**Background**

Exhibitors, universities and robotics developers want a full-size walking humanoid robot. It must perform beside staff on a stand by day and serve as a programmable test machine afterwards. It should read as a person in build, with a face that can display and speak, and with its wiring covered.

**Goals**

- Walk, turn, squat, gesture and grasp, with 29 driven axes in the body and two five-fingered hands.
- Stand between 1.5 and 1.9 m tall, and be no wider than 600 mm with the arms hanging, so that it passes ordinary doors.
- Weigh 60 kg.
- Carry 3 kg in each hand, also with an arm stretched out level.
- Balance on one leg, also with both hands loaded, and push off from one forefoot.
- Fold each knee by at least 110 degrees.
- Run for 1.5 hours of demonstration on one charge, and be charged without being opened.

**Constraints**

- 300 robots a year.
- Indoor use on dry, level floors.
- A 48 V supply that never exceeds 60 V, also when the robot lands or brakes.
- A person beside it and a person at a distance must each be able to cut the drives without relying on software. The drives must not come back by themselves.
- It must hang from a hoist for transport, and be caught by the same hoist during walking trials.
- This is a premium product. Performance and finish come before cost, but cost is watched.
- The maker assembles, wires and tests robots. It buys from the usual contract suppliers: casting, forging, machining, sheet metal, extrusion, moulding, printing, rubber, circuit boards, springs, gears and surface finishing.

**Design reasoning**

## What standing and lifting ask of the joints

My parts add up to just under 69 kg, an estimate still to be weighed, so I size for 69 and not for the 60 kg asked.

- **Forefoot:** 69 × 9.81 × 0.13 m = 88 N m at the ankle.
- **One leg:** about 55 kg hangs beyond the standing hip, centred 0.128 m inboard. That is 69 N m in hip roll, and 75 with 3 kg in each hand.
- **Squat:** about 60 kg, 0.2 m behind the knees and shared by two legs, is 59 N m a knee.
- **Arm stretched level:** 3 kg at 0.61 m is 18 N m. The arm itself, about 5.5 kg at 0.3 m, adds 16. The shoulder sees 34 N m.

## Keeping heavy drives out of the swinging leg

| Choice | Taken | Rejected | What settles it |
|---|---|---|---|
| Knee drive | Beside the hip, with a link down the thigh | At the knee | Motor, reducer and bearing weigh 2.2 kg. At 0.35 m they would add 0.27 kg m² to the swing |
| Ankle | Two drives in the calf, both working both axes | One drive for each axis | One gives 57 × 45/48 = 53 N m in pitch, against 88 needed |
| Hip pitch and knee reducer | Planetary, 20:1 | Strain wave, 100:1 | At 690 deg/s the motor would turn at 11,500 rpm instead of 2,300 |
| Arm leads | Through hollow shafts | Loops outside | Arm yaw of 160 degrees each way at 46 mm radius would wind up 257 mm of lead |

The hip turns in roll, then yaw, then pitch. With the knee drive outboard, the hips are 408 mm wide, well inside the width limit.

## One drive layout, five sizes

Twenty-one joints share one construction: a hollow output in a crossed-roller bearing, a bought reducer, a frameless motor, two encoders and a driver board under the cap.

| Size, mm | Reducer | Rated / peak, N m | Joints |
|---|---|---|---|
| 140 × 60 | planetary 20:1 | 70 / 220 | hip pitch, knee |
| 106 × 74 | cycloidal 39:1 | 75 / 160 | hip roll, hip yaw |
| 106 × 88 | strain wave 100:1 | 87 / 204 | waist |
| 82 × 58 | flat strain wave 100:1 | 28 / 57 | ankle, two a leg |
| 72 × 72 | strain wave 100:1 | 31 / 70 | shoulder, arm yaw, elbow |

In the three strain wave sizes the gear sets the limit, not the motor: the arm motor's 1.4 N m × 100 is twice the 70 N m allowed. The waist shares its motor, shield and cap with the 106 × 74 size.

Forearm twist and neck use four bought 52 mm servos. Each wrist has two linear servos. With these the body has 29 axes.

## A knee that pulls through 130 degrees

Crank and lever are both 40 mm long and the link is as long as the thigh, so the knee follows its drive one to one. I set the lever so that its effective arm is the full 40 mm at 65 degrees and 16.9 mm at both ends.

The controller lowers the peak torque from 220 to 130 N m toward the ends. The link then carries at most 130 / 0.0169 = 7.7 kN. On its 10 × 14 mm section that is 55 MPa, or 96 beside the 16 mm hole of its crank eye, and it would buckle near 20 kN. Crank, link and knee shaft are therefore alloy steel.

## An ankle with two rods

Each drive turns a 48 mm crank. Its rod pulls a stud 45 mm behind the ankle and 42 mm to one side. Moving together, the rods pitch the foot with 2 × 57 × 45/48 = 107 N m. Moving against each other, they roll it. Standing on the foot's edge takes 677 N × 0.048 m = 32 N m, against 2 × 28 × 42/48 = 49 rated. The model lists only 41 for roll, which errs on the safe side.

## Pieces, materials and processes

| Family | Material | Process, and what it asks of the shape |
|---|---|---|
| Hip, thigh, shin, ankle and arm frames | 7075-T6 | Milled from billet; inside corners rounded for the cutter, few set-ups |
| Drive housings and output shafts | 7075-T6 | Turned; related seats bored in one chucking |
| End shields, caps, shoulder and arm tubes | 6061-T6 | Turned, then drilled |
| Torso sides and top | 6061-T6 | Laser-cut plate, tapped |
| Knee crank, link, shaft | 42CrMo4 | Milled and ground; laser-cut; turned |
| Large covers | ABS | Moulded and painted; 2.2 mm walls with draft |
| Palms, finger bones, bezels, head frame | PA12 | Sintered; no draft needed |
| Finger pads and tips | Nitrile rubber | Pressed |
| Visor | Smoked polycarbonate | Drawn hot over a tool |

At 300 robots a year, castings would still need every bearing seat machined, so billet wins for the frame. Covers are large and seen, which justifies tools. Small pieces with pockets from several sides are printed.

## Power, stopping and leads

A pack of 48 V and 15 Ah, with 13 cells in series, slides into the back. Its charging socket reaches through the door. If the pack can't take braking current, two choppers hold the rail at 57 V.

The rear button and a radio receiver act through two relay channels on one contactor. A separate button must reset it. The computers stay on. If the contactor welds shut, neither stop works, so a second is needed in series, outside the full bay ahead of the battery. Its place, the copper that brings it 120 A, and the wiring of its coil and mirror contact into the stop and reset circuit have still to be worked out.

There are no brakes, which saves mass and length in every drive. The price is that the robot sags when stopped. It could topple onto someone, so with people in reach of its fall a travelling hoist must keep it on barely slack lines, which limits where it walks. For a squat the lines must be let out, so people first step out of reach. The brief wants it beside staff, so the buyer must still say whether a show on a hoist will do. Two lifting eyes on the torso's top take the hoist.

Leg power passes the waist's bore to a hub board in the pelvis, then one cable runs to each drive, with slack where it crosses the hip's moving axes.

## Building and servicing it

1. Build and calibrate each drive on the bench.
2. Fit the hips to the pelvis. Put the crank and link on the outer thigh plate while they are in plain sight, then close the thigh.
3. Add the shins with their feet.
4. Fit the torso frame with its electrics, then the arms, neck and head.
5. Fit the covers of torso and pelvis after all that, so they come off the standing robot, then the battery and its door.

## Check against the brief

| Target | Verdict |
|---|---|
| 29 axes, two five-fingered hands | Met; walking, squatting and grasping are to be tested |
| 1.5 to 1.9 m tall | Met: 1,700 mm |
| 600 mm wide | Met: about 550 mm over the elbows, with the arms held 5 degrees out so that the hands clear the hips |
| 60 kg | Missed: just under 69 kg estimated. No cheap cure sheds 9 kg, and the second contactor adds 0.2: will the buyer accept it? |
| 3 kg in each hand | To be tested for a long hold stretched level, which takes 34 N m. The gear's 31 is a rating for life in steady turning. A still arm is limited by the 70 peak and by the motor, whose rated 0.47 N m × 100 gives 47. Motor heat and the gear's life at 34 are still to be checked |
| One leg, hands loaded | To be tested: with the arms hanging it takes 75 of 75 N m rated. A loaded arm stretched to the free side adds 34 N m, which only the 160 peak covers. The motor's rated 2.2 N m × 39 = 86 bears the first but not the 109 of the second, so how long it can stand like that must be measured |
| Forefoot push-off | To be tested: standing on it takes 88 of 107 N m peak, which leaves a fifth more for the push. Only 52 are rated |
| Knee 110 degrees | Met: 130 |
| 1.5 hours | To be tested with a demonstration's pauses. 720 Wh allows 480 W. Walking without pause, at about 555 W with the electronics, gives only 1.3 hours. An hour of walking leaves 720 − 555 = 165 Wh, or 330 W for half an hour of standing. If standing draws more, the pack must grow |
| Charged closed | Met: the pack's 20 mm socket sits in a 21 mm hole in the door |
| Below 60 V | To be tested: choppers set at 57 V take 2 × 57² / 2.4 = 2,700 W, against about 2,600 from hips and knees in a landing. What ankles and waist add must be worked out first |
| Two ways to stop, no self-restart | Missed: the button and the radio both act on one contactor, and neither cuts the drives if it welds shut. The second must be placed and wired, and then both stops and the reset tested |
| Hoist | Met for hanging, at 340 N an eye, from a spreader bar that keeps the slings off the head: the eye's overhang triples the pull on its two M4 frame screws, to 58 MPa, and class 8.8 yields at 640; catching a fall is to be tested |
| Face that displays and speaks | Fitted with a 4-inch display and a loudspeaker; both are to be tried behind visor and shell |
| Wiring covered | Missed: the ankle cables cross the knee cheeks in the open, leg cables hang below the pelvis and seat covers, and the hand's leads show at the wrist. Each place needs a guard |
| Cost | Not costed: suppliers must first quote for 300 a year |

Other weak spots:

- The forearm bracket's shelf reaches an estimated 350 MPa under the arm yaw's peak torque. 7075-T6 yields near 500 but endures only about 160 over many cycles, so the shelf's sharp inner corner must be rounded or the shelf thickened. Then it needs a load test.
- Joint ranges don't all combine. With the toes 45 degrees down, the ankle rolls only 10 degrees each way, and the controller must respect that.
- Reducer ratings need the supplier's confirmation.

The model that follows has no second contactor yet. Its release waits for that, for the tests above, a stop and a caught fall among them, for the guards, the bracket and the costing, and for the buyer's answers on the weight and the hoist.

design.py (build123d, millimetres) builds the pieces and their assembly, and ends with product, the parts list, where each made piece names the folder of its shop programs. Its other words: bodies: what moves as one, the first standing still; joins: how the copies of a body hold; joints: a tree, each at 0 in the pose drawn; loops: pins that close a linkage; couples: gears, screws, belts and cables; cables: drawn only; order: each copy with the way it comes from, and how far; show: about six seconds of the product at work; yearly: how many are made in a year; spec: the ratings, loads, sizes and flows of such a product; drives: what moves each axis; tools: tool points with their payload; balances: it walks, flies, swims or balances; tolerances: datums, sizes and fits that matter, by piece. Part 1 of 6:

FILE: design.py
"""Full-size electric humanoid: 29 body axes and two five-fingered hands.

The robot faces -y and its left side is +x. Heights count from the floor with the legs straight.
Limbs are drawn for the left side, each piece about the joint that carries it.
"""

import math
from bisect import bisect
from collections import defaultdict
from dataclasses import dataclass, replace
from functools import cache
from itertools import accumulate

from build123d import *


# ---------------------------------------------------------------- Skeleton

WAIST_Z = 1012
HIP_X, HIP_ROLL_Z, HIP_Z = 100, 932, 782
LEG_X = 122
THIGH, SHIN = 350, 360
ANKLE_OFFSET = 18  # pitch pin to roll pin
KNEE_Z = HIP_Z - THIGH
ANKLE_Z = KNEE_Z - SHIN
SHOULDER_X, SHOULDER_Z = 200, 1318
UPPER_ARM, FOREARM = 243, 256
WRIST_OFFSET = 9  # pitch pin to roll pin
NECK_Z, NOD_Z = 1422, 1497

POSE = {
    "waist": (0, 0), "neck yaw": (5, 5), "neck pitch": (0, 0),
    "hip roll": (0, 0), "hip yaw": (2, 0), "hip pitch": (32, 6), "knee": (48, 9),
    "ankle pitch": (16, 3), "ankle roll": (0, 0),
    "shoulder pitch": (-7, 2), "shoulder roll": (16, 15), "arm yaw": (0, 0), "elbow": (8, 8),
    "forearm twist": (0, 0), "wrist pitch": (0, 0), "wrist roll": (5, 2),
    "finger": (46, 44), "thumb": (13, 13), "thumb swivel": (50, 55),
}

# ---------------------------------------------------------------- Skin
# Rows: height, x from, x to, y from, y to, fullness, and the y of the widest line if it isn't the middle. All depths in y

WALL, SEAM, FINE_SEAM, SCORE = 2.2, 0.6, 0.3, 0.6
SEAT_ANGLE = 0.55
DRAFT, SEAT_DRAFT = (math.tan(math.radians(angle)) for angle in (0.75, SEAT_ANGLE))  # of the moulded covers, and of their faces that lie on something
TORSO_SEAM, ARM_SEAM, THIGH_SEAM, FOREARM_SEAM = 0, 6, 0, -2  # y at which their halves part


def centred(rows):
    return [(z, -half, half, *rest) for z, half, *rest in rows]


def parted(rows, seam):
    """The rows with their widest line on the seam."""
    return [(*row, seam) for row in rows]


HEAD_ROWS = centred([(1460, 43, -74, 32, 2.8), (1465, 49, -81, 39, 2.8), (1473, 56, -88, 49, 2.8), (1488, 64, -94, 60, 2.7), (1515, 72, -98, 74, 2.6),
                     (1555, 80, -101, 90, 2.6), (1595, 83, -102, 98, 2.6), (1630, 81, -99, 97, 2.6), (1700, 79, -96, 95, 2.6)])
HEAD_ENDS, CHIN_Z = dict(end=(60, "crown"), step=7), 1465
TORSO_ROWS = centred([(1013, 121, -95, 100, 3), (1040, 124, -100, 105, 3), (1100, 126, -107, 112, 3), (1170, 134, -113, 117, 3),
                      (1246, 148, -113, 118, 3), (1310, 147, -104, 112, 3), (1358, 146, -88, 98, 3), (1380, 140, -80, 86, 2.9),
                      (1400, 108, -72, 74, 2.5), (1421, 66, -62, 64, 2.1)])
DECK_ROWS = centred([(1358, 146, -87, 98, 3), (1391, 125, -85, 80, 2.3), (1424, 61, -61, 61, 2)])
NECK_ROWS = centred([(1420, 52, -50, 50, 2.1), (1428, 49, -43, 43, 2.3), (1438, 42, -33, 33, 2.8), (1452, 37, -28, 28, 3.4), (1473, 35, -26, 26, 3.8)])
PELVIS_ROWS = centred([(870, 60, -70, 62, 3), (905, 76, -82, 74, 3), (940, 90, -89, 85, 3), (980, 110, -93, 95, 3), (1012, 120, -95, 100, 3)])
HIP_ROWS = centred([(71, 48, -56, 57.5, 2.3), (82, 53, -56.5, 57.5, 2.15), (96.4, 56.5, -57, 57.5, 2.05)])  # above the pitch axis
ARM_ROWS = centred([(-139, 45.5, -47, 47, 2.2), (-95, 46, -50, 50, 2.4), (-50, 46, -52, 52, 3), (-15, 47.5, -52, 52, 3.4), (48, 48, -52, 52, 3.4)])
ARM_ENDS = dict(end=(48, "cap"))
ELBOW_ROWS = centred([(-203, 44, -42, 42, 2.35), (-175, 44.7, -44.2, 44.2, 2.3), (-140, 45.5, -47, 47, 2.2)])
CUFF_ROWS = centred([(-99.5, 39, -39, 39, 2.2), (-75, 42, -41, 41, 2.3), (-40, 46, -42, 42, 2.5)])
FOREARM_ROWS = centred([(-250, 30, -33, 24, 3.2), (-215, 32, -36, 28, 3.2), (-165, 35, -38, 34, 3), (-125, 37.5, -39, 38, 2.6), (-100.5, 39, -39, 39, 2.2)])
PALM_ROWS = [(-109, -15, 18, -47, 47, 6), (-82, -22, 19, -47, 47, 5.5), (-48, -24, 19, -43, 41, 4.5), (-16, -20, 18, -33, 26, 4)]
TIP_ROWS = {"Finger": [(-42, -9.5, 6, -9, 7.5, 2.6), (-27, -9.5, 8, -10, 9, 2.8), (-12.5, -9.5, 9, -10, 9.5, 3.2)],
            "Thumb": [(-37, -11, 7, -11, 9.5, 2.4), (-24, -11, 10, -12, 11, 2.6), (-12.5, -11.5, 11.5, -12, 12, 3)]}
THENAR_ROWS = [(10, -13, 13, -12.5, 12.5, 3), (24, -14, 16, -13, 13, 2.8), (40, -14, 15.5, -12.5, 12.5, 2.8), (50, -13, 12, -11, 11, 3), (57, -11, 6, -8, 8, 2.6)]  # along the thumb's servo
THIGH_ROWS = [(-343, -38, 39, -48, 36, 4), (-315, -39, 43, -53, 40, 4), (-270, -41, 50, -57, 47, 4), (-200, -46, 60, -62, 54, 4), (-128, -54, 68, -70, 66, 4),
              (-90, -74, 71, -75, 73, 4), (-50, -90, 72, -77, 76, 4), (-10, -93, 72, -76, 76, 4), (24, -93, 72, -70, 70, 4)]
SHIN_ROWS = centred([(-326, 24.5, -24, 24, 3, 0), (-290, 29, -30, 29, 3, 0), (-240, 36.5, -43, 41, 3.4, 6), (-206, 40.5, -53, 53, 3.8, 10), (-168, 40.4, -57, 57, 3.8, 10),
                     (-90, 40, -57, 57, 3.8, 10), (-55, 38.5, -54, 48, 3.8, 10), (-30, 32, -49, 34, 3.4, -3), (-10, 17, -45, 14, 3.2), (8, 12.5, -42, 2, 3.2), (36, 12, -36, 0, 3.2)])
# The shoe's rows run along the foot: y, x from, x to, z from, z to, fullness, height of the widest line
SOLE_T, PLATE_T = 6, 10
SHOE_ROWS = [(y, -half, half, -20, top, n, 3) for y, half, top, n in
             [(-180, 47, 40, 2.8), (-110, 48, 45, 2.7), (-70, 45, 58, 2.5), (-35, 42, 72, 2.6), (0, 42, 76, 3), (25, 42, 76, 3.4), (78, 41, 74, 3.6)]]
SHOE_ENDS = dict(start=(50, "cap"), end=(36, "cap"), splay=1)

UPRIGHT = Plane(origin=(0, 0, 0), x_dir=(0, 0, 1), z_dir=(0, 1, 0))
LENGTHWISE = Plane(origin=(0, 0, 0), x_dir=(0, 1, 0), z_dir=(0, 0, 1))


def skin_section(x, y0, y1, z0, z1, n, mid, draft=0.0, tilt=0.0):
    """A superellipse across X at x: n is 2 for an ellipse and 6 for nearly a rectangle. Both halves lean in from mid by the draft, and it tilts about mid by so many degrees."""
    y, half, edges = (y0 + y1) / 2, (y1 - y0) / 2, []
    for high in (z1 - mid, z0 - mid):
        turns, lean = [k * math.pi / 200 for k in range(201)], draft * abs(high)
        rise = [abs(math.sin(t)) ** (2 / n) if 0 < k < 200 else 0 for k, t in enumerate(turns)]
        fine = [Vector(x, y + (half - lean * r) * math.copysign(abs(math.cos(t)) ** (2 / n), math.cos(t)), mid + high * r) for t, r in zip(turns, rise)]
        run = [0, *accumulate((b - a).length for a, b in zip(fine, fine[1:]))]
        spots = [(bisect(run, s := run[-1] * k / 12) - 1, s) for k in range(1, 12)]
        points = [fine[0], *(fine[i] + (fine[i + 1] - fine[i]) * ((s - run[i]) / (run[i + 1] - run[i])) for i, s in spots), fine[-1]]
        ways = [Vector(0, -lean, way * high).normalized() * (run[-1] / 12) for way in (1, -1)]
        edges.append(Edge.make_spline(points, ways, parameters=list(range(13)), scale=False))
    return Wire(edges).rotate(Axis((x, 0, mid), (0, 1, 0)), tilt) if tilt else Wire(edges)


def rounded(row, depth, how):
    """Rows that close an end over depth: a full "crown", or a "cap" that is round seen one way and full the other."""
    x, y0, y1, z0, z1, n, mid = row
    y, out = (y0 + y1) / 2, []
    for f in (0.12, 0.2, 0.3, 0.4, 0.5, 0.6, 0.7, 0.8, 0.87, 0.93, 0.97, 0.99, 1):
        rise = math.sqrt(1 - f * f)
        full = lambda power: (1 - rise ** power) ** (1 / power)
        fy, fz = {"crown": (full(2.4), full(2.2)), "cap": (f, full(n))}[how]
        out.append((x + depth * (1 - rise), y + (y0 - y) * fy, y + (y1 - y) * fy, mid + (z0 - mid) * fz, mid + (z1 - mid) * fz, n, mid))
    return out


def even(rows, step):
    """Rows at even steps, on curves that pass through the given ones and never overshoot them."""
    steps = [math.hypot(b[0] - a[0], max(abs(v - u) for u, v in zip(a[1:5], b[1:5]))) for a, b in zip(rows, rows[1:])]
    rates = [[(v - u) / h for u, v in zip(a, b)] for a, b, h in zip(rows, rows[1:], steps)]
    slopes = [rates[0], *([2 * p * q / (p + q) if p * q > 0 else 0 for p, q in zip(a, b)] for a, b in zip(rates, rates[1:])), rates[-1]]
    out, count = [], min(max(round(sum(steps) / step), 8), 48)
    for i in range(count):
        s, k = i * sum(steps) / (count - 1), 0
        while k < len(steps) - 1 and s > steps[k]:
            s, k = s - steps[k], k + 1
        t, h = s / steps[k], steps[k]
        out.append([(1 + 2 * t) * (1 - t) ** 2 * a + t * (1 - t) ** 2 * h * p + t * t * (3 - 2 * t) * b + t * t * (t - 1) * h * q
                    for a, b, p, q in zip(rows[k], rows[k + 1], slopes[k], slopes[k + 1])])
    return out


def skin(rows, wall=0.0, start=None, end=None, at=UPRIGHT, step=13, draft=0.0, creased=False, splay=0.0):
    """The smooth solid through rows; with a wall, the room inside it, which runs 1 past an open end. A creased one runs straight from row to row.

    splay: degrees by which both its ends lean in.
    """
    rows = [(*r[:6], r[6] if len(r) > 6 else (r[3] + r[4]) / 2) for r in rows]
    if wall:
        near = [(rows[max(k - 1, 0)], rows[min(k + 1, len(rows) - 1)]) for k in range(len(rows))]
        rows = [(r[0], *(r[i] + wall * math.hypot(1, (b[i] - a[i]) / (b[0] - a[0])) * (1 if i % 2 else -1) for i in range(1, 5)), *r[5:]) for r, (a, b) in zip(rows, near)]
    for way, how in ((1, start), (-1, end)):
        first, rest = (rows[0], rows[1:]) if way > 0 else (rows[-1], rows[-2::-1])
        first = (first[0] + way * (wall if how else -bool(wall)), *first[1:])
        rows = ((rounded(first, way * max(how[0] - wall, 1), how[1]) if how else [first]) + rest)[::way]
    tilt = lambda x: splay * (rows[0][0] + rows[-1][0] - 2 * x) / (rows[-1][0] - rows[0][0])
    return Solid.make_loft([at * skin_section(*r, draft, tilt(r[0])) for r in (rows if creased else even(rows, step))], creased)


# ---------------------------------------------------------------- Sketches and features

CLEAR = {2: 2.4, 2.5: 2.9, 3: 3.4, 4: 4.5, 5: 5.5, 6: 6.6, 8: 9}  # ISO 273, medium
WAYS = {"+x": (1, 0, 0), "-x": (-1, 0, 0), "+y": (0, 1, 0), "-y": (0, -1, 0), "+z": (0, 0, 1), "-z": (0, 0, -1)}
LEAD_IN, FAR = 0.4, 500
RIB, SCREW_WELL, SCREW_FLOOR, LUG_TIP, LUG_SEAT, LUG_HEIGHT, BOSS = 1.3, 6.5, 2.5, 5, 3.5, 90, (5.4, 2.3)  # inside the moulded covers
CUT, KEEP = Mode.SUBTRACT, Mode.INTERSECT


def polar(r, angle):
    return r * math.cos(math.radians(angle)), r * math.sin(math.radians(angle))


def both(points):
    """The points, and their mirror images across the first coordinate."""
    return [(way * u, v) for u, v in points for way in (1, -1)]


def symmetric(half):
    """A whole outline from its right half, given from the bottom up."""
    return [*half, *((-p[0], *p[1:]) for p in half[::-1])]


def disc(d, at=(0, 0)):
    with BuildSketch() as sketch:
        with Locations(at):
            Circle(d / 2)
    return sketch.sketch


def outline(points):
    """A polygon; a third number rounds that corner."""
    with BuildSketch() as sketch:
        corners = [p[:2] for p in points]
        turn = sum(a[0] * b[1] - a[1] * b[0] for a, b in zip(corners, corners[1:] + corners[:1]))
        Polygon(*(corners if turn > 0 else corners[::-1]), align=None)
        for p in points:
            if len(p) > 2 and p[2]:
                fillet(sketch.vertices().sort_by_distance((*p[:2], 0))[0], p[2])
    return sketch.sketch


def oblong(u0, u1, v0, v1, r=0):
    return outline([(u0, v0, r), (u1, v0, r), (u1, v1, r), (u0, v1, r)])


def belt(wheels):
    """The outline of a belt laid anticlockwise round wheels (u, v, radius); a negative radius is a hollow."""
    runs = []
    for (u0, v0, r0), (u1, v1, r1) in zip(wheels, wheels[1:] + wheels[:1]):
        angle = math.atan2(v1 - v0, u1 - u0) - math.acos((r0 - r1) / math.hypot(u1 - u0, v1 - v0))
        out = Vector(math.cos(angle), math.sin(angle))
        runs.append((Vector(u0, v0) + out * r0, Vector(u1, v1) + out * r1))
    with BuildSketch() as sketch:
        with BuildLine():
            for (a, b), (c, _) in zip(runs, runs[1:] + runs[:1]):
                Line(a, b)
                TangentArc(b, c, tangent=b - a)
        make_face()
    return sketch.sketch


def blended(shape, r):
    """The sketch with its sharp inside corners rounded for the cutter."""
    faces = []
    for face in shape.faces():
        filled = lambda v: sum(face.is_inside(Vector(v) + Vector(*polar(0.2, 15 * k + 7))) for k in range(24))
        inside = [v for v in face.vertices() if filled(v) > 13]
        faces.append(face.fillet_2d(r, inside) if inside else face)
    return Sketch(faces)


def station(axis, at):
    """The sketch plane square to an axis; its coordinates are (y, z), (x, z) or (x, y)."""
    return {"x": Plane.YZ.offset(at), "y": Plane.XZ.offset(-at), "z": Plane.XY.offset(at)}[axis]


def pad(axis, start, stop, sketch, mode=Mode.ADD):
    """Extrudes a sketch along an axis from start to stop."""
    return extrude(station(axis, start) * sketch, amount=abs(stop - start), dir=WAYS["-+"[stop > start] + axis], mode=mode, clean=mode == Mode.ADD)


def pocket(axis, start, stop, sketch):
    pad(axis, start, stop, sketch, CUT)


def trim(axis, sketch):
    """Keeps what lies within the sketch, seen along the axis."""
    pad(axis, -4 * FAR, 4 * FAR, sketch, KEEP)


def turned(profile, edge=0.0, mode=Mode.ADD, at=Location()):
    """Revolves a profile of (diameter, z, and a radius if that corner has one) about z; edge chamfers its outside corners."""
    with BuildSketch() as section:
        add(outline([(d / 2, *rest) for d, *rest in profile]))
        if edge:
            face = section.face()
            sharp = lambda v: sum(face.is_inside(Vector(v) + Vector(*polar(0.1, 90 * k + 45))) for k in range(4)) == 1
            roomy = lambda v: all(e.length > 2.2 * edge and e.geom_type == GeomType.LINE for e in face.edges() if e.distance_to(v) < 1e-6)
            chamfer([v for v in section.vertices() if v.X > 0 and sharp(v) and roomy(v)], edge)
    revolve(at * (Plane.XZ * section.sketch), axis=Axis.Z.located(at), mode=mode)


def sleeve(inner, outer, z0, z1):
    return [(inner, z0), (outer, z0), (outer, z1), (inner, z1)]


def facing(origin, way, across=None):
    """A place whose z points that way."""
    return Plane(origin, x_dir=WAYS[across or ("+y" if "x" in way else "+x")], z_dir=WAYS[way]).location


def port_floor(x, y, z):
    """A place that looks outward along y, and upward by the draft."""
    return Pos(x, y, z) * Rot(math.copysign(1.5 * SEAT_ANGLE, y), 0, 0) * facing((0, 0, 0), "-+"[y > 0] + "y")


def spots(way, at, points):
    """Places on the face that looks that way, at the coordinates of its sketch plane."""
    return [facing(station(way[1], at).from_local_coords(p), way) for p in points]


def circle_of(place, pcd, angles, z=0):
    return [place * Pos(*polar(pcd / 2, a), z) for a in angles]


def holes(places, d, depth):
    with Locations(*places):
        Cylinder(d / 2, depth, align=(Align.CENTER, Align.CENTER, Align.MAX), mode=CUT)


def tapped(places, size, depth):
    holes(places, size, depth)


def coned(places, d, depth, mouth):
    """Holes with a 90 degree mouth."""
    holes(places, d, depth)
    with Locations(*places):
        Cone(d / 2, mouth / 2, (mouth - d) / 2, align=(Align.CENTER, Align.CENTER, Align.MAX), mode=CUT)


def countersunk(places, size, depth):
    coned(places, CLEAR[size], depth, 2.24 * size)  # ISO 10642


def seat(place, d, depth):
    coned([place], d, depth, d + 2 * LEAD_IN)


def posts(places, d, length, core):
    """Screw posts that run from the frame out into the wall of a cover."""
    for place in places:
        add(core.intersect(place * Solid.make_cylinder(d / 2, length)).solids())


def post_holes(places, floor=3, d=3.4, head=6.5, length=120):
    """Screw holes down the posts, with a floor for the head."""
    holes([p * Pos(0, 0, floor + 1) for p in places], d, floor + 2)
    holes([p * Pos(0, 0, floor + length) for p in places], head, length)


def prism(axis, start, stop, sketch):
    """The extruded sketch as a solid of its own."""
    return pad(axis, start, stop, sketch, Mode.PRIVATE)


def drafted(axis, start, stop, shape, way=1):
    """A solid from shape(0) at start, which grows (1) or shrinks (-1) by the draft on its way to stop."""
    ends = ((start, 0), (stop, way * DRAFT * abs(stop - start)))
    return Solid.make_loft([(station(axis, at) * shape(grow)).face().outer_wire() for at, grow in ends], True)


def peg(place, d, start, stop, way=1):
    """A round along the place's z that is d across at start, and grows by so many times the draft."""
    return place * Pos(0, 0, start) * Solid.make_cone(d / 2, d / 2 + way * DRAFT * (stop - start), stop - start)


def screw_way(place, length):
    """The room that a cover's screw and its driver take."""
    return peg(place, SCREW_WELL, SCREW_FLOOR, length).fuse(place * Pos(0, 0, -0.5) * Solid.make_cylinder(CLEAR[3] / 2, SCREW_FLOOR + 1))


def screw_ways(places, length=120):
    for place in places:
        add(screw_way(place, length), mode=CUT)


def wells(places, length, core):
    """Moulded screw wells along the pull, from the wall of a cover down to the frame."""
    for place in places:
        add(core.intersect(peg(place, SCREW_WELL + 2 * RIB, 0, length)).solids())
    screw_ways(places)


def bosses(places, length, core, depth):
    """Moulded bosses along the pull, for tapping screws that come from the frame."""
    for place in places:
        add(core.intersect(peg(place, BOSS[0], 0, length)).solids())
        add(peg(place, BOSS[1] + DRAFT * depth, 0, depth, -1), mode=CUT)


def lugs(places, pull, length, core, hollow=True):
    """For screws across the pull: channels that lie on the edge of the frame with their backs, stand on the side wall with their webs, and run along the pull into the cover."""
    def channel(along):
        grow, back = DRAFT * (along + LUG_TIP), SEAT_DRAFT * (LUG_SEAT - along)
        inner, outer = SCREW_WELL / 2 + 1.5 - grow, SCREW_WELL / 2 + 1.5 + RIB + grow
        return outline(symmetric([(outer, back), (outer, LUG_HEIGHT), *[(inner, LUG_HEIGHT), (inner, SCREW_FLOOR + 0.1 + SEAT_DRAFT * along)] * hollow])).face().outer_wire()
    for place in places:
        across = Plane(place.position, x_dir=Plane(place).z_dir.cross(Vector(WAYS[pull])), z_dir=WAYS[pull])
        add(core.intersect(Solid.make_loft([across.offset(along) * channel(along) for along in (-LUG_TIP, length)], True)).solids())
    screw_ways(places)


def lifted(places, z):
    return [p * Pos(0, 0, z) for p in places]


def other_hand(part):
    with BuildPart() as mirrored:
        add(part.mirror(Plane.YZ))
    return mirrored.part


FLIP = Rot(0, 180, 0)
SIX, TWELVE, DIAGONALS, DOWELS = range(0, 360, 60), range(0, 360, 30), range(45, 360, 90), (90, 270)


# ---------------------------------------------------------------- Joint drives
# z = 0 is the housing's front face and the output points to +z; depths count backward from there.
# The output bearing of the small and medium drives stands proud as their pilot, and the wall that carries the drive clamps it on a web.
# That of the large drive is clamped between a lip and the reducer.

@dataclass(frozen=True)
class Drive:
    name: str
    d: float  # housing
    length: float  # over the cap
    ribs: tuple  # cooling grooves: count, width
    pilot: float
    mount: tuple  # thread, bolt circle, screw length, angles
    proud: float  # output face ahead of the housing
    flange: float
    hub: float
    output: tuple  # thread, bolt circle
    dowel: int
    cross: tuple  # crossed-roller bearing: bore, outside, width, static rating in kN
    shoulder: float  # bore of the faces that clamp its outer ring
    seal: tuple  # bore, outside, width
    case: tuple  # reducer: depth of its front, then each step's diameter and the depth of its end
    carrier: tuple  # its output: diameter, depths of its front and back
    wheel: tuple  # its input: diameter, depth of its back
    motor: tuple  # stator outside, bore, stack, end windings
    board: float
    cap_screws: tuple  # thread, angles
    cable: float  # the thickest round that turns into the bore
    grams: tuple  # bearing, reducer, stator, rotor
    torque: str
    web: tuple = ()  # the reducer's screws into the web: thread, bolt circle, length, depth at which their heads bear
    lip: float = 0
    cup: float = 0  # diameter of the flexspline, in a long-cup strain wave set
    front_of: "Drive" = None  # the size whose output bearing, shims and seal it shares
    rear_of: "Drive" = None  # the size whose motor, rotor shaft, end shield and cap it shares

    stretch = property(lambda s: LONG_CUP * bool(s.cup))
    cross_front = property(lambda s: s.lip or -SPIGOT)
    cross_back = property(lambda s: s.cross_front + s.cross[2])
    seal_front = property(lambda s: s.cross_back + 0.5 if s.web else -SPIGOT)
    case_back = property(lambda s: s.case[1][1])
    case_end = property(lambda s: s.case[-1][1])
    web_head = property(lambda s: s.web[3])
    carrier_thread = property(lambda s: min(s.carrier[2] - s.carrier[1], 12))
    input_front = property(lambda s: s.carrier[2] + s.stretch + 0.5)
    collar = property(lambda s: s.case_end if s.web else s.wheel[1])  # the rotor shaft's shoulder, on the front bearing or the reducer's input
    stack_front = property(lambda s: s.case_back + 0.5 + s.motor[3])
    stack_back = property(lambda s: s.stack_front + s.motor[2])
    shield_back = property(lambda s: s.length - 13)
    shield_front = property(lambda s: s.shield_back - 4)
    body = property(lambda s: s.shield_back - 1.5)
    rear_bearing = property(lambda s: s.shield_back - 1 - WAVE_GAP - ROTOR_BEARING[3])
    ring_back = property(lambda s: s.shield_back + 3.5)
    board_front = property(lambda s: s.shield_back + 5)
    board_back = property(lambda s: s.board_front + BOARD_T)
    cap_circle = property(lambda s: (s.d + s.motor[0]) / 2)
    board_circle = property(lambda s: s.board - 5)
    core_socket = property(lambda s: 14 if s.board < 60 else 18.5)  # leaves the length of a plug and the lead's bend
    lead_hole = property(lambda s: 5.5 if s.board < 60 else 7)
    relief = property(lambda s: 18 if s.board < 60 else 26)  # width of the gaps in the board's ledge
    lead_circle = property(lambda s: min(s.board - 10.5 - s.lead_hole, s.motor[1] + 4))
    bridges = property(lambda s: 19 if s.board < 60 else 31)  # radius of the board's motor terminals
    dowel_length = property(lambda s: DOWEL_PROUD + s.proud + s.carrier[1] + DOWEL_SUNK)
    lead_drill = property(lambda s: 1.6 if s.board < 60 else 2.8)
    poles = property(lambda s: RING_POLES if s.web else 2 * RING_POLES)
    board_size = property(lambda s: "Small" if s.board < 60 else "Large")


BEARINGS = {"6704": (20, 23.4, 27, 4), "3202": (15, 21.4, 35, 15.9)}  # bore, inner ring, outside, width
ROTOR_BEARING, TUBE, ROTOR_LAND, ROTOR_HUB = BEARINGS["6704"], (14, 16), 21.6, 30  # lined, the tube's bore is 13.3; a plug is 12.9 across its corners
DOGS = (4, 4)  # width and length of the two that the rotor shaft drives the reducer by
ROTOR_RING, RING_POLES = (29, 33), 16  # the rim of the rotor's encoder ring: inside, outside; each motor has its number of poles, or twice that
WAVE_GAP, WAVE_SET, WAVE_T = 1, 0.2, 0.25
BOARD_T, SPIGOT, CAP_FLANGE, CAP_LID, DOWEL_PROUD, DOWEL_SUNK, LINER_WALL = 1.6, 2, 2.5, 1.5, 5, 6, 0.3
SOCKET, PLUG = (12, 8, 4.6), 6  # the plug has the socket's section, and stands so far out of its mouth
POWER_PINS = (3.9, -6.7, 2)  # x, y from the mouth, drill
ARM_CORE, CAN_PAIR = 2.4, 1.6  # an arm's lead is two single cores and a twisted pair
LONG_CUP, CUP_WALL = 14, 0.5  # a long-cup set makes a drive so much longer than a flat one
BRIDGE_ANGLES, WEB_ANGLES = (45, 0, -45), range(30, 360, 60)
RIB_FIRST, RIB_PITCH, RIB_DEPTH = 14, 5, 3
PRESS, TIGHT, SHRINK, SLIDE, SLIP, EASY, BOND = 0.01, 0.05, 0.04, 0.02, 0.04, 0.1, 0.04  # fits, on the diameter
STATOR_BOND = 0.1  # a line of toughened epoxy, thick enough to follow the warm housing
# Each ring of an output bearing lies on a shim that is picked to its measured width, so that the screws nip it by NIP as the faces beside it close.
SHIM, NIP = 0.2, 0.03
# The housing is heated to 130 C to take the outer ring, and still grips it at 75 C. The bearing's C1 clearance takes up the squeeze.
RACE_FIT = {60: 0.05, 90: 0.07, 100: 0.08}
# Static safety of the output bearings at the peak torques: arm 3.0, ankle 2.9, hip yaw 3.3, hip roll in a 2 g landing 2.4, knee 2.2
# Long-cup strain wave set of size 17: 60 across, and 32 from the flexspline's boss to the back of the circular spline
SMALL = Drive("Small", d=72, length=72, ribs=(4, 3), pilot=60, mount=(3, 66, 12, SIX), proud=6, flange=41, hub=16, output=(4, 27), dowel=4,
              cross=(35, 60, 10, 9.1), shoulder=50, seal=(40, 47, 4), web=(3, 54, 12, 33), case=(27.5, (60, 37), (32, 40)), carrier=(40, 5, 14), cup=44, wheel=(42.8, 34.5),
              motor=(62, 38, 11, 3), board=56, cap_screws=(2.5, DIAGONALS), cable=ARM_CORE, grams=(130, 230, 135, 55), torque="0.47 Nm rated 1.4 Nm peak")
# The calf has depth to spare but no width, so the ankle takes a flat set of size 20, which is 70 by 14, and a wider, shorter motor
ANKLE = replace(SMALL, name="Ankle", d=82, length=58, web=(3, 62, 10, 21), case=(15.5, (70, 26), (32, 29.5)), carrier=(40, 5, 16), cup=0, wheel=(49, 23.5),
                motor=(72, 42, 8, 3), grams=(130, 270, 150, 55), torque="0.45 Nm rated 1.3 Nm peak", front_of=SMALL)
MEDIUM = Drive("Medium", d=106, length=74, ribs=(7, 3), pilot=90, mount=(4, 98, 16, TWELVE), proud=8, flange=68, hub=20, output=(5, 48), dowel=5,
               cross=(60, 90, 13, 24.3), shoulder=79, seal=(68, 75, 4), web=(4, 84, 16, 28), case=(18, (92, 34), (40, 38)), carrier=(68, 7, 19), wheel=(66, 32.5),
               motor=(94, 60, 14, 4), board=84, cap_screws=(3, DIAGONALS), cable=5, grams=(300, 720, 390, 150), torque="2.2 Nm rated 7 Nm peak")
# Long-cup set of size 25, on a flange of 92: 41 from the boss to the back of the circular spline
WAIST = replace(MEDIUM, name="Waist", length=MEDIUM.length + LONG_CUP, web=(4, 84, 16, 42), case=(32, (92, 48), (40, 52)), cup=64.5, wheel=(63.3, 46.5), front_of=MEDIUM, rear_of=MEDIUM)
# Its reducer is 30 deep: the second stage (sun 26, ring 104, face 10) lies ahead of the motor, the first (25, 75, face 6) inside the rotor, on a bearing of its own
LARGE = Drive("Large", d=140, length=60, ribs=(5, 2), pilot=106, mount=(4, 118, 30, TWELVE), proud=3, flange=80, hub=20, output=(6, 58), dowel=6,
              cross=(70, 100, 13, 27.7), shoulder=90, seal=(80, 90, 2.5), lip=1, case=(14, (126, 24), (95, 27), (84, 36)), carrier=(80, 6, 26), wheel=(76, 33.5),
              motor=(128, 96, 12, 3), board=84, cap_screws=(3, TWELVE), cable=5, grams=(350, 1200, 480, 190), torque="3.8 Nm rated 12 Nm peak")


def case_screws(s, place=Location()):
    return circle_of(place * Pos(0, 0, -s.web_head) * FLIP, s.web[1], WEB_ANGLES)


@cache
def make_housing(s):
    bore, race, (front, (gear, _), *_) = s.motor[0] + STATOR_BOND, s.cross[1] - RACE_FIT[s.cross[1]], s.case
    nose = (s.front_of or s).d
    behind = [(nose, 0), *[(nose, 3 - RIB_FIRST), (s.d, 3 - RIB_FIRST)] * (nose < s.d), (s.d, -s.body), (bore, -s.body), (bore, -s.stack_front), (gear, -s.stack_front), (gear, -front)]
    with BuildPart() as housing:
        if s.web:
            seal, stop, floor = s.seal[1], -s.seal_front - s.seal[2], -s.cross_back - SHIM
            room = [(s.cup + 3, -front), (s.cup + 3, stop - 1), (seal - 3, stop - 1)] if s.cup + 3 > seal - 3 else [(seal - 3, -front)]
            turned([(race, 0), *behind, *room, (seal - 3, stop), (seal, stop), (seal, -s.seal_front), (s.shoulder, -s.seal_front), (s.shoulder, floor), (race, floor)], LEAD_IN)
            tapped(circle_of(Pos(), s.mount[1], s.mount[3]), s.mount[0], min(s.mount[2] - 2, RIB_FIRST - 1))
            tapped(circle_of(Pos(0, 0, -front) * FLIP, s.web[1], WEB_ANGLES), s.web[0], s.web[2] - s.web_head + front + s.web[0] - 1)
        else:
            turned([(s.shoulder, SPIGOT), (s.pilot - EASY, SPIGOT), (s.pilot - EASY, 0), *behind, (race, -front), (race, SHIM - s.lip - NIP), (s.shoulder, SHIM - s.lip - NIP)], LEAD_IN)
            holes(circle_of(Pos(), s.mount[1], s.mount[3]), CLEAR[s.mount[0]], front)
        if s.cup:  # a waist round the flexspline
            turned(sleeve(s.web[1] + s.web[0] + 4, s.d + 2, max(3 - front, 2 - RIB_FIRST - s.stretch), -RIB_FIRST), mode=CUT)
        for k in range(s.ribs[0]):
            z = -RIB_FIRST - s.stretch - k * RIB_PITCH
            turned(sleeve(s.d - 2 * RIB_DEPTH, s.d + 2, z - s.ribs[1], z), mode=CUT)
        tapped(circle_of(Pos(0, 0, -s.body) * FLIP, s.cap_circle, s.cap_screws[1]), s.cap_screws[0], 8)
    return housing.part


@cache
def make_output_shaft(s):
    hub, journal, top, end = s.hub - EASY, s.cross[0] + PRESS, s.proud + SPIGOT, NIP - s.carrier[1]
    with BuildPart() as shaft:
        turned([(TUBE[0], top), (hub, top), (hub, s.proud), (s.flange, s.proud), (s.flange, SHIM - s.cross_front), (journal, SHIM - s.cross_front), (journal, end),
                (TUBE[1], end), (TUBE[1], -s.ring_back), (TUBE[0], -s.ring_back)], LEAD_IN)
        holes(circle_of(Pos(), s.output[1], SIX, s.proud), CLEAR[s.output[0]], s.proud - end)
        holes(circle_of(Pos(), s.output[1], DOWELS[:1], s.proud), s.dowel - 2 * PRESS, s.proud - end)
    return shaft.part


@cache
def make_rotor_shaft(s):
    bore, journal, end = TUBE[1] + 1, ROTOR_BEARING[0] + PRESS, s.ring_back - 2
    collar, land = ROTOR_LAND + 1.2, ROTOR_LAND + SHRINK
    with BuildPart() as shaft:
        turned([(bore, -s.input_front), (journal, -s.input_front), (journal, -s.collar), (collar, -s.collar), (collar, -s.collar - 1.5), (land, -s.collar - 1.5),
                (land, -s.rear_bearing), (journal, -s.rear_bearing), (journal, -end), (bore, -end)], 0.3)
        pocket("z", -s.input_front - DOGS[1], 0, oblong(-DOGS[0] / 2, DOGS[0] / 2, -FAR, FAR))
    return shaft.part


@cache
def make_end_shield(s):
    """The rear bearing slides in it, and a wave washer behind the outer ring loads both of the rotor's bearings."""
    race, rim, spigot = ROTOR_BEARING[2] + SLIDE, s.board + 1 - EASY, s.motor[0] + STATOR_BOND - SLIDE
    boss, lip = ROTOR_BEARING[2] + 5, ROTOR_BEARING[2] - 3
    with BuildPart() as shield:
        turned([(race, -s.rear_bearing), (boss, -s.rear_bearing), (boss, -s.shield_front), (spigot, -s.shield_front), (spigot, -s.body), (s.d, -s.body), (s.d, -s.shield_back),
                (rim, -s.shield_back), (rim, -s.board_front), (s.board - 10, -s.board_front), (s.board - 10, -s.shield_back), (lip, -s.shield_back),
                (lip, 1 - s.shield_back), (race, 1 - s.shield_back)], LEAD_IN)
        holes(circle_of(Pos(), s.cap_circle, s.cap_screws[1], -s.body), CLEAR[s.cap_screws[0]], s.shield_back - s.body)
        tapped(circle_of(Pos(0, 0, -s.board_front) * FLIP, s.board_circle, (0, 180)), 2, s.board_front - s.shield_front)
        holes([Pos(-s.lead_circle / 2, 0, -s.shield_front)], s.lead_hole, s.shield_back - s.shield_front)  # the motor's leads
        pocket("z", -s.board_front, -s.shield_back - 1, oblong(-s.relief / 2, s.relief / 2, -FAR, FAR))  # 3 of air round the live pads of both sockets
        if not s.web:  # the wide shield is thinned between its ledge and its rim
            pocket("z", -s.shield_back, 2 - s.shield_back, disc(s.motor[0] - 6) - disc(s.board + 4))
    return shield.part


@cache
def make_wave_washer():
    r = ROTOR_BEARING[2] / 2 - 0.1
    bow = r * r / (2 * (WAVE_GAP + WAVE_SET - WAVE_T))
    with BuildPart() as washer:
        pad("y", -r - 1, r + 1, (disc(2 * bow, (0, bow)) - disc(2 * (bow - WAVE_T), (0, bow))) & oblong(-r - 1, r + 1, -1, 5))
        trim("z", disc(2 * r) - disc(ROTOR_BEARING[2] - 3))
    return washer.part


@cache
def make_cap(s):
    room, dome, flange, mouth = s.board + 1, s.board + 5, s.shield_back + CAP_FLANGE, TUBE[1] + 3
    with BuildPart() as cap:
        turned([(room, -s.shield_back), (s.d, -s.shield_back), (s.d, -flange), (dome, -flange), (dome, -s.length), (mouth, -s.length),
                (mouth, CAP_LID - s.length), (room, CAP_LID - s.length)], LEAD_IN)
        holes(circle_of(Pos(), s.cap_circle, s.cap_screws[1], -s.shield_back), CLEAR[s.cap_screws[0]], CAP_FLANGE)
        for y0, y1 in ((s.board / 2 - 6, s.d), (-s.core_socket - SOCKET[1] - 1, 0)):  # both sockets lie open to the fingers
            pocket("z", -s.length, -s.board_back, oblong(-7, 7, y0, y1, 3.5))
    return cap.part


@cache
def make_gap_pad(s):
    """Leads the heat of the half bridges into the cap; z = 0 is the board's top."""
    wide, reach = s.board / 11, BRIDGE_ANGLES[0] + 17
    with BuildPart() as gap_pad:
        pad("z", 0, s.length - CAP_LID - s.board_back, (disc(2 * s.bridges + wide) - disc(2 * s.bridges - wide)) & outline([(0, 0), polar(FAR, -reach), polar(FAR, reach)]))
    return gap_pad.part


@cache
def make_driver_board(s):
    with BuildPart() as board:
        pad("z", 0, BOARD_T, disc(s.board) - disc(TUBE[1] + 1))
        if s.cable > SOCKET[2]:
            pocket("z", 0, BOARD_T, oblong(-s.cable / 2 - 0.75, s.cable / 2 + 0.75, 2.5 - s.core_socket, 0, 2))
        holes(circle_of(Pos(), s.board_circle, (0, 180), BOARD_T), 2.2, BOARD_T)
        holes(circle_of(Pos(), 2 * s.bridges, BRIDGE_ANGLES, BOARD_T), s.lead_drill, BOARD_T)
        for y in (s.board / 2, -s.core_socket):
            socket_holes(Pos(0, y, BOARD_T))
    return board.part


def socket_holes(place):
    x, y, drill = POWER_PINS
    holes([place * Pos(*p) for p in both([(x, y)])], drill, BOARD_T)


@cache
def make_ring(inner, outer, z0, z1):
    with BuildPart() as ring:
        turned(sleeve(inner, outer, z0, z1))
    return ring.part


def make_seal(s):
    return make_ring(*s.seal[:2], -s.seal_front - s.seal[2], -s.seal_front)


def insulating_tube(bore, z0, z1):
    return make_ring(bore - EASY - 2 * LINER_WALL, bore - EASY, z0, z1)


def make_liner(s, ahead, behind):
    """Keeps the twisting cable off the hollow shaft; it reaches so far past the output face and the shaft's rear end."""
    return insulating_tube(TUBE[0], -s.ring_back - behind, s.proud + ahead)


def make_lead_bush(s):
    """z = 0 is the end shield's front."""
    return insulating_tube(s.lead_hole, s.shield_front - s.shield_back - 0.5, 0)


def make_outer_shim(s):
    z = -s.cross_back - SHIM if s.web else -s.cross_front
    return make_ring(s.shoulder, s.cross[1] - 0.3, z, z + SHIM)


def make_inner_shim(s):
    return make_ring(s.cross[0] + 0.2, s.flange - 0.5, -s.cross_front, SHIM - s.cross_front)


def make_cross_outer(s):
    return make_ring((s.cross[0] + s.cross[1]) / 2 + 0.05, s.cross[1], -s.cross_back, -s.cross_front)


def make_cross_inner(s):
    return make_ring(s.cross[0], (s.cross[0] + s.cross[1]) / 2 - 0.05, -s.cross_back, -s.cross_front)


@cache
def make_gear_case(s):
    front, *steps = s.case
    wheel, floor = (s.cup or s.wheel[0]) + 0.6, s.wheel[1] + 0.5
    mouth = wheel + 1 if s.cup else s.carrier[0] + 1
    outside = [(d - BOND, -z) for (d, end), start in zip(steps, [front, *(end for _, end in steps)]) for z in (start, end)]
    if s.web:
        race, lip, seat_floor = ROTOR_BEARING[2] + SLIDE, ROTOR_BEARING[2] - 2, ROTOR_BEARING[3] - s.case_end
        ahead, behind = [(mouth, -front)], [(race, -s.case_end), (race, seat_floor), (lip, seat_floor), (lip, -floor)]
    else:
        ahead, behind = [(mouth, -front - 0.5), (s.shoulder, -front - 0.5), (s.shoulder, -front)], [(ROTOR_HUB + 1, -s.case_end), (ROTOR_HUB + 1, -floor)]
    with BuildPart() as case:
        turned([*ahead, *outside, *behind, (wheel, -floor), (wheel, 0.2 - s.input_front), (mouth, 0.2 - s.input_front)])
        if s.web:
            holes(case_screws(s), CLEAR[s.web[0]], s.web_head - front)
            holes(lifted(case_screws(s), s.case_back - s.web_head), HEADS[s.web[0]][0] + 1.5, s.case_back - s.web_head)
        else:
            tapped(circle_of(Pos(), s.mount[1], s.mount[3], -front), s.mount[0], s.case_back - front)
    return case.part


@cache
def make_gear_output(s):
    """Its spigot enters the output bearing, whose inner ring it clamps against the output shaft."""
    (d, front, back), bore, spigot = s.carrier, TUBE[1] + EASY, s.cross[0] - SLIP
    with BuildPart() as carrier:
        turned([(bore, -front), (spigot, -front), (spigot, -s.cross_back), (d, -s.cross_back), (d, -back), (bore, -back)])
        if s.cup:
            inside, rim = s.cup - 2 * CUP_WALL, -s.wheel[1]
            turned([(s.cup - 8, -back), (s.cup, -back), (s.cup, rim), (inside, rim), (inside, -back - CUP_WALL), (s.cup - 8, -back - CUP_WALL)])
        tapped(circle_of(Pos(), s.output[1], SIX, -front), s.output[0], s.carrier_thread)
        holes(circle_of(Pos(), s.output[1], DOWELS[:1], -front), s.dowel + 2 * PRESS, DOWEL_SUNK + 1)
    return carrier.part


@cache
def make_gear_input(s):
    bore, dog = ROTOR_BEARING[0] + PRESS + BOND, (DOGS[0] - BOND) / 2
    with BuildPart() as sun:
        turned(sleeve(bore, s.wheel[0], -s.wheel[1], -s.input_front))
        if s.web:  # a hub back to the front bearing
            turned(sleeve(bore, ROTOR_BEARING[0] + 2.5, ROTOR_BEARING[3] - s.case_end, -s.wheel[1]))
        pad("z", 0.5 - s.input_front - DOGS[1], -s.input_front, oblong(-dog, dog, -bore / 2 - 1, bore / 2 + 1) - disc(TUBE[1] + 1))
    return sun.part


@cache
def make_stator(s):
    outer, bore, _, ends = s.motor
    with BuildPart() as stator:
        turned(sleeve(bore, outer, -s.stack_back, -s.stack_front))
        turned([(d, z, 1) for d, z in sleeve(bore + 2, outer - 5, -s.stack_back - ends, ends - s.stack_front)])
    return stator.part


@cache
def make_rotor(s):
    """Shrunk on its shaft, where it holds three times the peak torque at least."""
    rim, hub_front = s.motor[1] - 1, s.collar + 1.5
    with BuildPart() as rotor:
        turned(sleeve(rim - 8, rim, -s.stack_back, -s.stack_front))
        turned(sleeve(ROTOR_LAND, rim - 4, -s.stack_back, -max(hub_front, s.case_end + 0.5)))
        turned(sleeve(ROTOR_LAND, ROTOR_HUB, 0.5 - s.rear_bearing, -hub_front))
    return rotor.part


@cache
def make_rotor_magnet():
    """z = 0 is the face that the board reads. The rim's steel screen closes the field of its poles, and keeps it from the output's encoder."""
    bore, (screen, rim) = ROTOR_BEARING[0] + PRESS + BOND, ROTOR_RING
    with BuildPart() as ring:
        turned([(bore, 4.5 + WAVE_GAP), (bore + 2.6, 4.5 + WAVE_GAP), (bore + 2.6, 3), (rim, 3), (rim, 0), (screen, 0), (screen, 2), (bore, 2)])
    return ring.part


def make_output_magnet():
    return make_ring(TUBE[1] + BOND, ROTOR_BEARING[0] + 4, 0, 1.5)


@cache
def make_socket(wide, long, high):
    """Its mouth is at y = 0 and looks to +y."""
    x, z = wide / 2 - 0.8, high - 0.6
    with BuildPart() as socket:
        pad("z", 0, high, oblong(-wide / 2, wide / 2, -long, 0))
        pocket("y", -5, 0, outline([(-x, 0.6), (x, 0.6), (x, z - 1), (x - 1, z), (-x, z)]))
    return socket.part


def drive_seat(s, place, t):
    """Pilot bore and screw holes in a wall t thick that lies against the housing's front."""
    if s.web:
        seat(place * FLIP, s.pilot + SLIP, SPIGOT - NIP)
        holes([place * FLIP], s.shoulder, t)
    else:
        seat(place * FLIP, s.pilot, t)
    countersunk(circle_of(place, s.mount[1], s.mount[3], t), s.mount[0], t)


def output_seat(s, place, t, sunk=True, cable=True):
    """Pilot bore, dowel holes and screw holes in a wall t thick that lies against the output. The one dowel takes either hole, so that a link serves both sides."""
    seat(place * FLIP, s.hub, t if cable else SPIGOT + 1)
    holes(circle_of(place * FLIP, s.output[1], DOWELS), s.dowel + 2 * PRESS, t)
    screws = circle_of(place, s.output[1], SIX, t)
    countersunk(screws, s.output[0], t) if sunk else holes(screws, CLEAR[s.output[0]], t)


# ---------------------------------------------------------------- Standard and bought parts

HEADS = {2: (3.8, 1.5), 2.5: (4.5, 2), 3: (5.5, 2.5), 4: (7, 3), 5: (8.5, 4), 6: (10, 5)}  # ISO 4762: head, key


def hexagon(across):
    return outline([polar(across / math.sqrt(3), a) for a in SIX])


@cache
def make_cap_screw(size, length):
    head, key = HEADS[size]
    with BuildPart() as screw:
        turned([(0, -length), (size, -length), (size, 0), (head, 0), (head, size), (0, size)])
        pocket("z", 0.45 * size, size, hexagon(key))
    return screw.part


@cache
def make_sunk_screw(size, length):
    with BuildPart() as screw:
        turned([(0, -length), (size, -length), (size, -0.62 * size), (2.24 * size, 0), (0, 0)])
        pocket("z", -0.45 * size, 0, hexagon({3: 2, 4: 2.5, 5: 3, 6: 4}[size]))
    return screw.part


@cache
def make_button_screw(size, length):
    with BuildPart() as screw:
        turned([(0, -length), (size, -length), (size, 0), (1.9 * size, 0), (1.9 * size, 0.1 * size), (1.5 * size, 0.36 * size), (0.8 * size, 0.55 * size), (0, 0.55 * size)])
        pocket("z", 0.2 * size, size, hexagon({3: 2, 4: 2.5}[size]))
    return screw.part


@cache
def make_tapping_screw(size, length):
    with BuildPart() as screw:
        turned([(0, -length), (0.2 * size, -length), (size, 0.8 * size - length), (size, 0), (1.9 * size, 0), (1.9 * size, 0.48 * size), (1.25 * size, 0.83 * size), (0, 0.83 * size)])
        pocket("z", 0.4 * size, size, oblong(-0.45 * size, 0.45 * size, -0.3, 0.3) + oblong(-0.3, 0.3, -0.45 * size, 0.45 * size))
    return screw.part


@cache
def make_set_screw(size, length):
    with BuildPart() as screw:
        turned([(0, -length), (size - 1, -length), (size, 0.5 - length), (size, 0), (0, 0)])
        pocket("z", -2, 0, hexagon(size / 2))
    return screw.part


@cache
def make_dowel(d, length):
    with BuildPart() as pin:
        turned(sleeve(0, d, 0, length), 0.3)
    return pin.part


@cache
def make_thin_nut():
    with BuildPart() as nut:
        pad("z", 0, 3.2, hexagon(10) - disc(6))
    return nut.part


def make_inner_race(name):
    bore, split, _, width = BEARINGS[name]
    return make_ring(bore, split, 0, width)


def make_outer_race(name):
    _, split, outer, width = BEARINGS[name]
    return make_ring(split + 0.1, outer, 0, width)


def bush_seat(shaft):
    return shaft + 2 + 2 * PRESS  # ISO 3547, H7


@cache
def make_bush(shaft, length, flange=0):
    """A wrapped bush, oversize until it is pressed in. It lies below z = 0, and a flange 1 thick lies above."""
    bore, outer = shaft + SLIP, bush_seat(shaft) + SLIP
    with BuildPart() as bush:
        turned([(bore, 1 - length), (outer, 1 - length), (outer, 0), (flange, 0), (flange, 1), (bore, 1)] if flange else sleeve(bore, outer, -length, 0))
    return bush.part


@cache
def make_panel_nut(size):
    with BuildPart() as nut:
        turned(sleeve(size, size + 3.5, 0, 3))
        pocket("z", 2, 3, oblong(-FAR, FAR, -1, 1) - disc(size + 1.5))
    return nut.part


# Servo for forearm and neck
SERVO_D, SERVO_L, SERVO_PROUD, SERVO_HORN = 52, 46, 7, 30
SERVO_CASE_PCD, SERVO_HORN_PCD, SERVO_SOCKET_Z = 44, 24, -24

@cache
def make_servo_case():
    with BuildPart() as case:
        turned([(0, -SERVO_L), (SERVO_D, -SERVO_L, 1), (SERVO_D, 0, 1), (SERVO_HORN + 0.1, 0), (SERVO_HORN + 0.1, -10), (0, -10)])
        tapped(circle_of(Pos(), SERVO_CASE_PCD, DIAGONALS) + circle_of(Pos(0, 0, -SERVO_L) * FLIP, SERVO_CASE_PCD, DIAGONALS), 3, 7)
        pocket("y", SERVO_D / 2 - 4, SERVO_D, oblong(-5, 5, SERVO_SOCKET_Z - 2.5, SERVO_SOCKET_Z + 2.5))
    return case.part


@cache
def make_servo_horn():
    with BuildPart() as horn:
        turned(sleeve(0, SERVO_HORN, -9.9, SERVO_PROUD))
        tapped(circle_of(Pos(), SERVO_HORN_PCD, DIAGONALS, SERVO_PROUD), 3, 10)
        holes([Pos(0, 0, SERVO_PROUD)], 9, 4)
    return horn.part


@cache
def make_unit(wide, high, deep, screws=(), size=3):
    """A boxed unit that stands on z = 0, with tapped holes in its underside and a socket at its +y end."""
    with BuildPart() as unit:
        pad("z", 0, deep, oblong(-wide / 2, wide / 2, -high / 2, high / 2, min(3, high / 5)))
        pocket("y", high / 2 - 2, high / 2, oblong(-wide / 5, wide / 5, 0.3 * deep, 0.7 * deep))
        if screws:
            tapped(spots("-z", 0, screws), size, min(deep - 1, 8))
    return unit.part


# ---------------------------------------------------------------- Pelvis (heights from the floor)

ROLL_REACH, MEDIUM_WALL, MEDIUM_PAD = 70, 7, 9
PELVIS_Y = (ROLL_REACH + 1, ROLL_REACH + 21)
PELVIS_R, SHELF_T, LEG_W, LEG_FRONT, LEG_FOOT = 58, 14, 64, 53, 925
SHELF_FRONT, SHELF_EARS = -52, 10  # the ears that take the cover's screws are so thick, and lie under its lid
ROLL_DRIVE = facing((HIP_X, ROLL_REACH + MEDIUM.proud, HIP_ROLL_Z), "-y", "+z")
WAIST_DRIVE = facing((0, 0, WAIST_Z + WAIST.proud), "-z")
BRACKET_SCREWS = spots("+y", PELVIS_Y[1], both([(20, 937), (20, 978)]))
BRACKET_DOWELS = spots("+y", PELVIS_Y[0], both([(20, 957)]))
PELVIS_WINDOW = (36, 896, 921)  # half width, from, to; the hip roll cables pass it
SEAT_SCREWS = spots("+y", PELVIS_Y[1], [(0, 885), (0, 958)])
SEAT_BACK = 158
APRON_PANEL, APRON_FACET, APRON_BUMPS = (58, 984), 20, both([(27, -60)])  # half width and lower edge; half width; two low domes under it
APRON_Z, APRON_BACK, APRON_LID, STRUT_D = (871, 1011.5), 50, 114, 8  # the cover's underside and its lid, at its rear edge; the lid's half width
HIP_ROOM = (22, -60)  # the hips turn outside this x and behind this y
STRUT_SCREW = facing((0, -62, 885), "-y")
APRON_SCREWS = spots("-y", SHELF_FRONT, both([(36, WAIST_Z - SHELF_T + SHELF_EARS / 2)]))
WAIST_VENTS = (28, 3, (-66, -72, -78, -84))  # through the pelvis cover's lid and the abdomen's floor: half length, width, y; too narrow for a fingertip
HUB, HUB_SPACER, HUB_HOLES = (64, 68), 5, both([(28, -30), (28, 30)])
HUB_AT = facing((0, LEG_FRONT - HUB_SPACER, 959), "-y")
# Each leg's sockets on the hub board, its two studs and its headers: x and height on the board
HUB_SOCKETS = {"hip roll": (7.5, -22), "hip pitch": (21, -22), "lower ankle": (7.5, -9), "knee": (21, -9), "upper ankle": (7.5, 4), "hip yaw": (21, 4)}
HUB_STUD, HUB_HEADERS = (11, 19), {"buses": (0, 29.5), "inertial unit": (24, 20)}
IMU, IMU_AT, IMU_HOLES = (40, 18, 10), facing((0, -41, WAIST_Z - SHELF_T), "-z", "-x"), ((-15, 0), (15, 0))


def output_face(s, place):
    return place * Pos(0, 0, s.proud)


@cache
def make_pelvis_plate():
    with BuildPart() as plate:
        pad("y", *PELVIS_Y, belt([(HIP_X, HIP_ROLL_Z, PELVIS_R), (-HIP_X, HIP_ROLL_Z, PELVIS_R)]))
        for x in (HIP_X, -HIP_X):
            place = Pos(x - HIP_X, 0, 0) * ROLL_DRIVE
            pocket("y", place.position.Y, PELVIS_Y[1], disc(MEDIUM.d + 1, (x, HIP_ROLL_Z)))
            drive_seat(MEDIUM, place, MEDIUM_WALL)
        holes(BRACKET_SCREWS, CLEAR[6], 20)
        holes(lifted(BRACKET_DOWELS, 20), 6 + 2 * PRESS, 20)
        pocket("y", *PELVIS_Y, oblong(-PELVIS_WINDOW[0], *PELVIS_WINDOW, 10))
        holes(SEAT_SCREWS[:1], CLEAR[3], 20)  # this screw goes on into the pelvis cover's strut
        tapped(SEAT_SCREWS[1:], 3, 10)
    return plate.part


@cache
def make_waist_bracket():
    half, under = LEG_W / 2, WAIST_Z - SHELF_T
    with BuildPart() as bracket:
        pad("z", under, under + SHELF_EARS, outline(symmetric([(44, SHELF_FRONT, 4), (44, -34, 4), (half, -22, 10), (half, PELVIS_Y[0])])))
        pad("z", under, WAIST_Z, oblong(-half, half, SHELF_FRONT, PELVIS_Y[0]))
        pad("z", LEG_FOOT, under, oblong(-half, half, LEG_FRONT, PELVIS_Y[0]))
        output_seat(WAIST, output_face(WAIST, WAIST_DRIVE), SHELF_T, sunk=False)
        tapped(lifted(BRACKET_SCREWS, -20), 6, PELVIS_Y[0] - LEG_FRONT)
        holes(BRACKET_DOWELS, 6 - 2 * PRESS, PELVIS_Y[0] - LEG_FRONT)
        tapped([HUB_AT * Pos(*p, -HUB_SPACER) for p in HUB_HOLES], 3, 12)
        countersunk([IMU_AT * Pos(*p, -SHELF_T) * FLIP for p in IMU_HOLES], 3, SHELF_T)
        tapped(APRON_SCREWS, 3, 10)
    return bracket.part


@cache
def make_hub_board():
    x, _, drill = POWER_PINS
    with BuildPart() as board:
        pad("z", 0, BOARD_T, oblong(-HUB[0] / 2, HUB[0] / 2, -HUB[1] / 2, HUB[1] / 2))
        holes(spots("+z", BOARD_T, HUB_HOLES), 3.2, BOARD_T)
        holes(spots("+z", BOARD_T, both([(u + way * x, v) for u, v in HUB_SOCKETS.values() for way in (1, -1)])), drill, BOARD_T)
    return board.part


@cache
def shell(name, wall=WALL):
    """The skin of that name, hollowed."""
    with BuildPart() as hollow:
        add(solid_skin(name, 0))
        add(solid_skin(name, wall), mode=CUT)
    return hollow.part


@cache
def solid_skin(name, wall=WALL / 2):
    if name == "skull":  # the head's left half, whose crown and back fall away from the middle by the draft
        return solid_skin("head", wall).transform_geometry(Matrix([[1, 0, 0, 0], [-SEAT_DRAFT, 1, 0, 0], [-SEAT_DRAFT, 0, 1, 0]]))
    halved = dict(draft=DRAFT)
    rows, ends = {
        "head": (HEAD_ROWS, HEAD_ENDS), "neck": (NECK_ROWS, dict(step=5, **halved)), "deck": (parted(DECK_ROWS, TORSO_SEAM), dict(creased=True)),
        "torso": (parted(TORSO_ROWS, TORSO_SEAM), halved), "pelvis": (parted(PELVIS_ROWS, TORSO_SEAM), halved),
        "arm": (parted(ARM_ROWS, ARM_SEAM), ARM_ENDS | halved), "elbow": (ELBOW_ROWS, {}), "cuff": (CUFF_ROWS, {}), "forearm": (parted(FOREARM_ROWS, FOREARM_SEAM), halved),
        "palm": (PALM_ROWS, {}), "hip": (HIP_ROWS, {}), "thigh": (parted(THIGH_ROWS, THIGH_SEAM), halved), "shin": (SHIN_ROWS, halved), "shoe": (SHOE_ROWS, dict(at=LENGTHWISE, **SHOE_ENDS, **halved)),
    }[name]
    return skin(rows, wall, **ends)


def above(solid, z):
    return split(solid, Plane.XY.offset(z), mode=Mode.PRIVATE)


def beneath(solid, z):
    return split(solid, Plane.XY.offset(z), Keep.BOTTOM, mode=Mode.PRIVATE)


def clipped(name, wall, side_view):
    """What lies within a side view of the skin of that name, less a wall."""
    return solid_skin(name, wall).intersect(prism("x", -FAR, FAR, side_view)).solids()[0]


def score(name, axis, start, stop, sketch):
    """Cuts a shallow groove into the skin of that name, where the extruded sketch meets it."""
    add(pad(axis, start, stop, sketch, Mode.PRIVATE).cut(solid_skin(name, SCORE)).solids(), mode=CUT)


def waist_vents():
    half, wide, rows = WAIST_VENTS
    return Sketch([oblong(-half, half, y - wide / 2, y + wide / 2, 1.4) for y in rows])
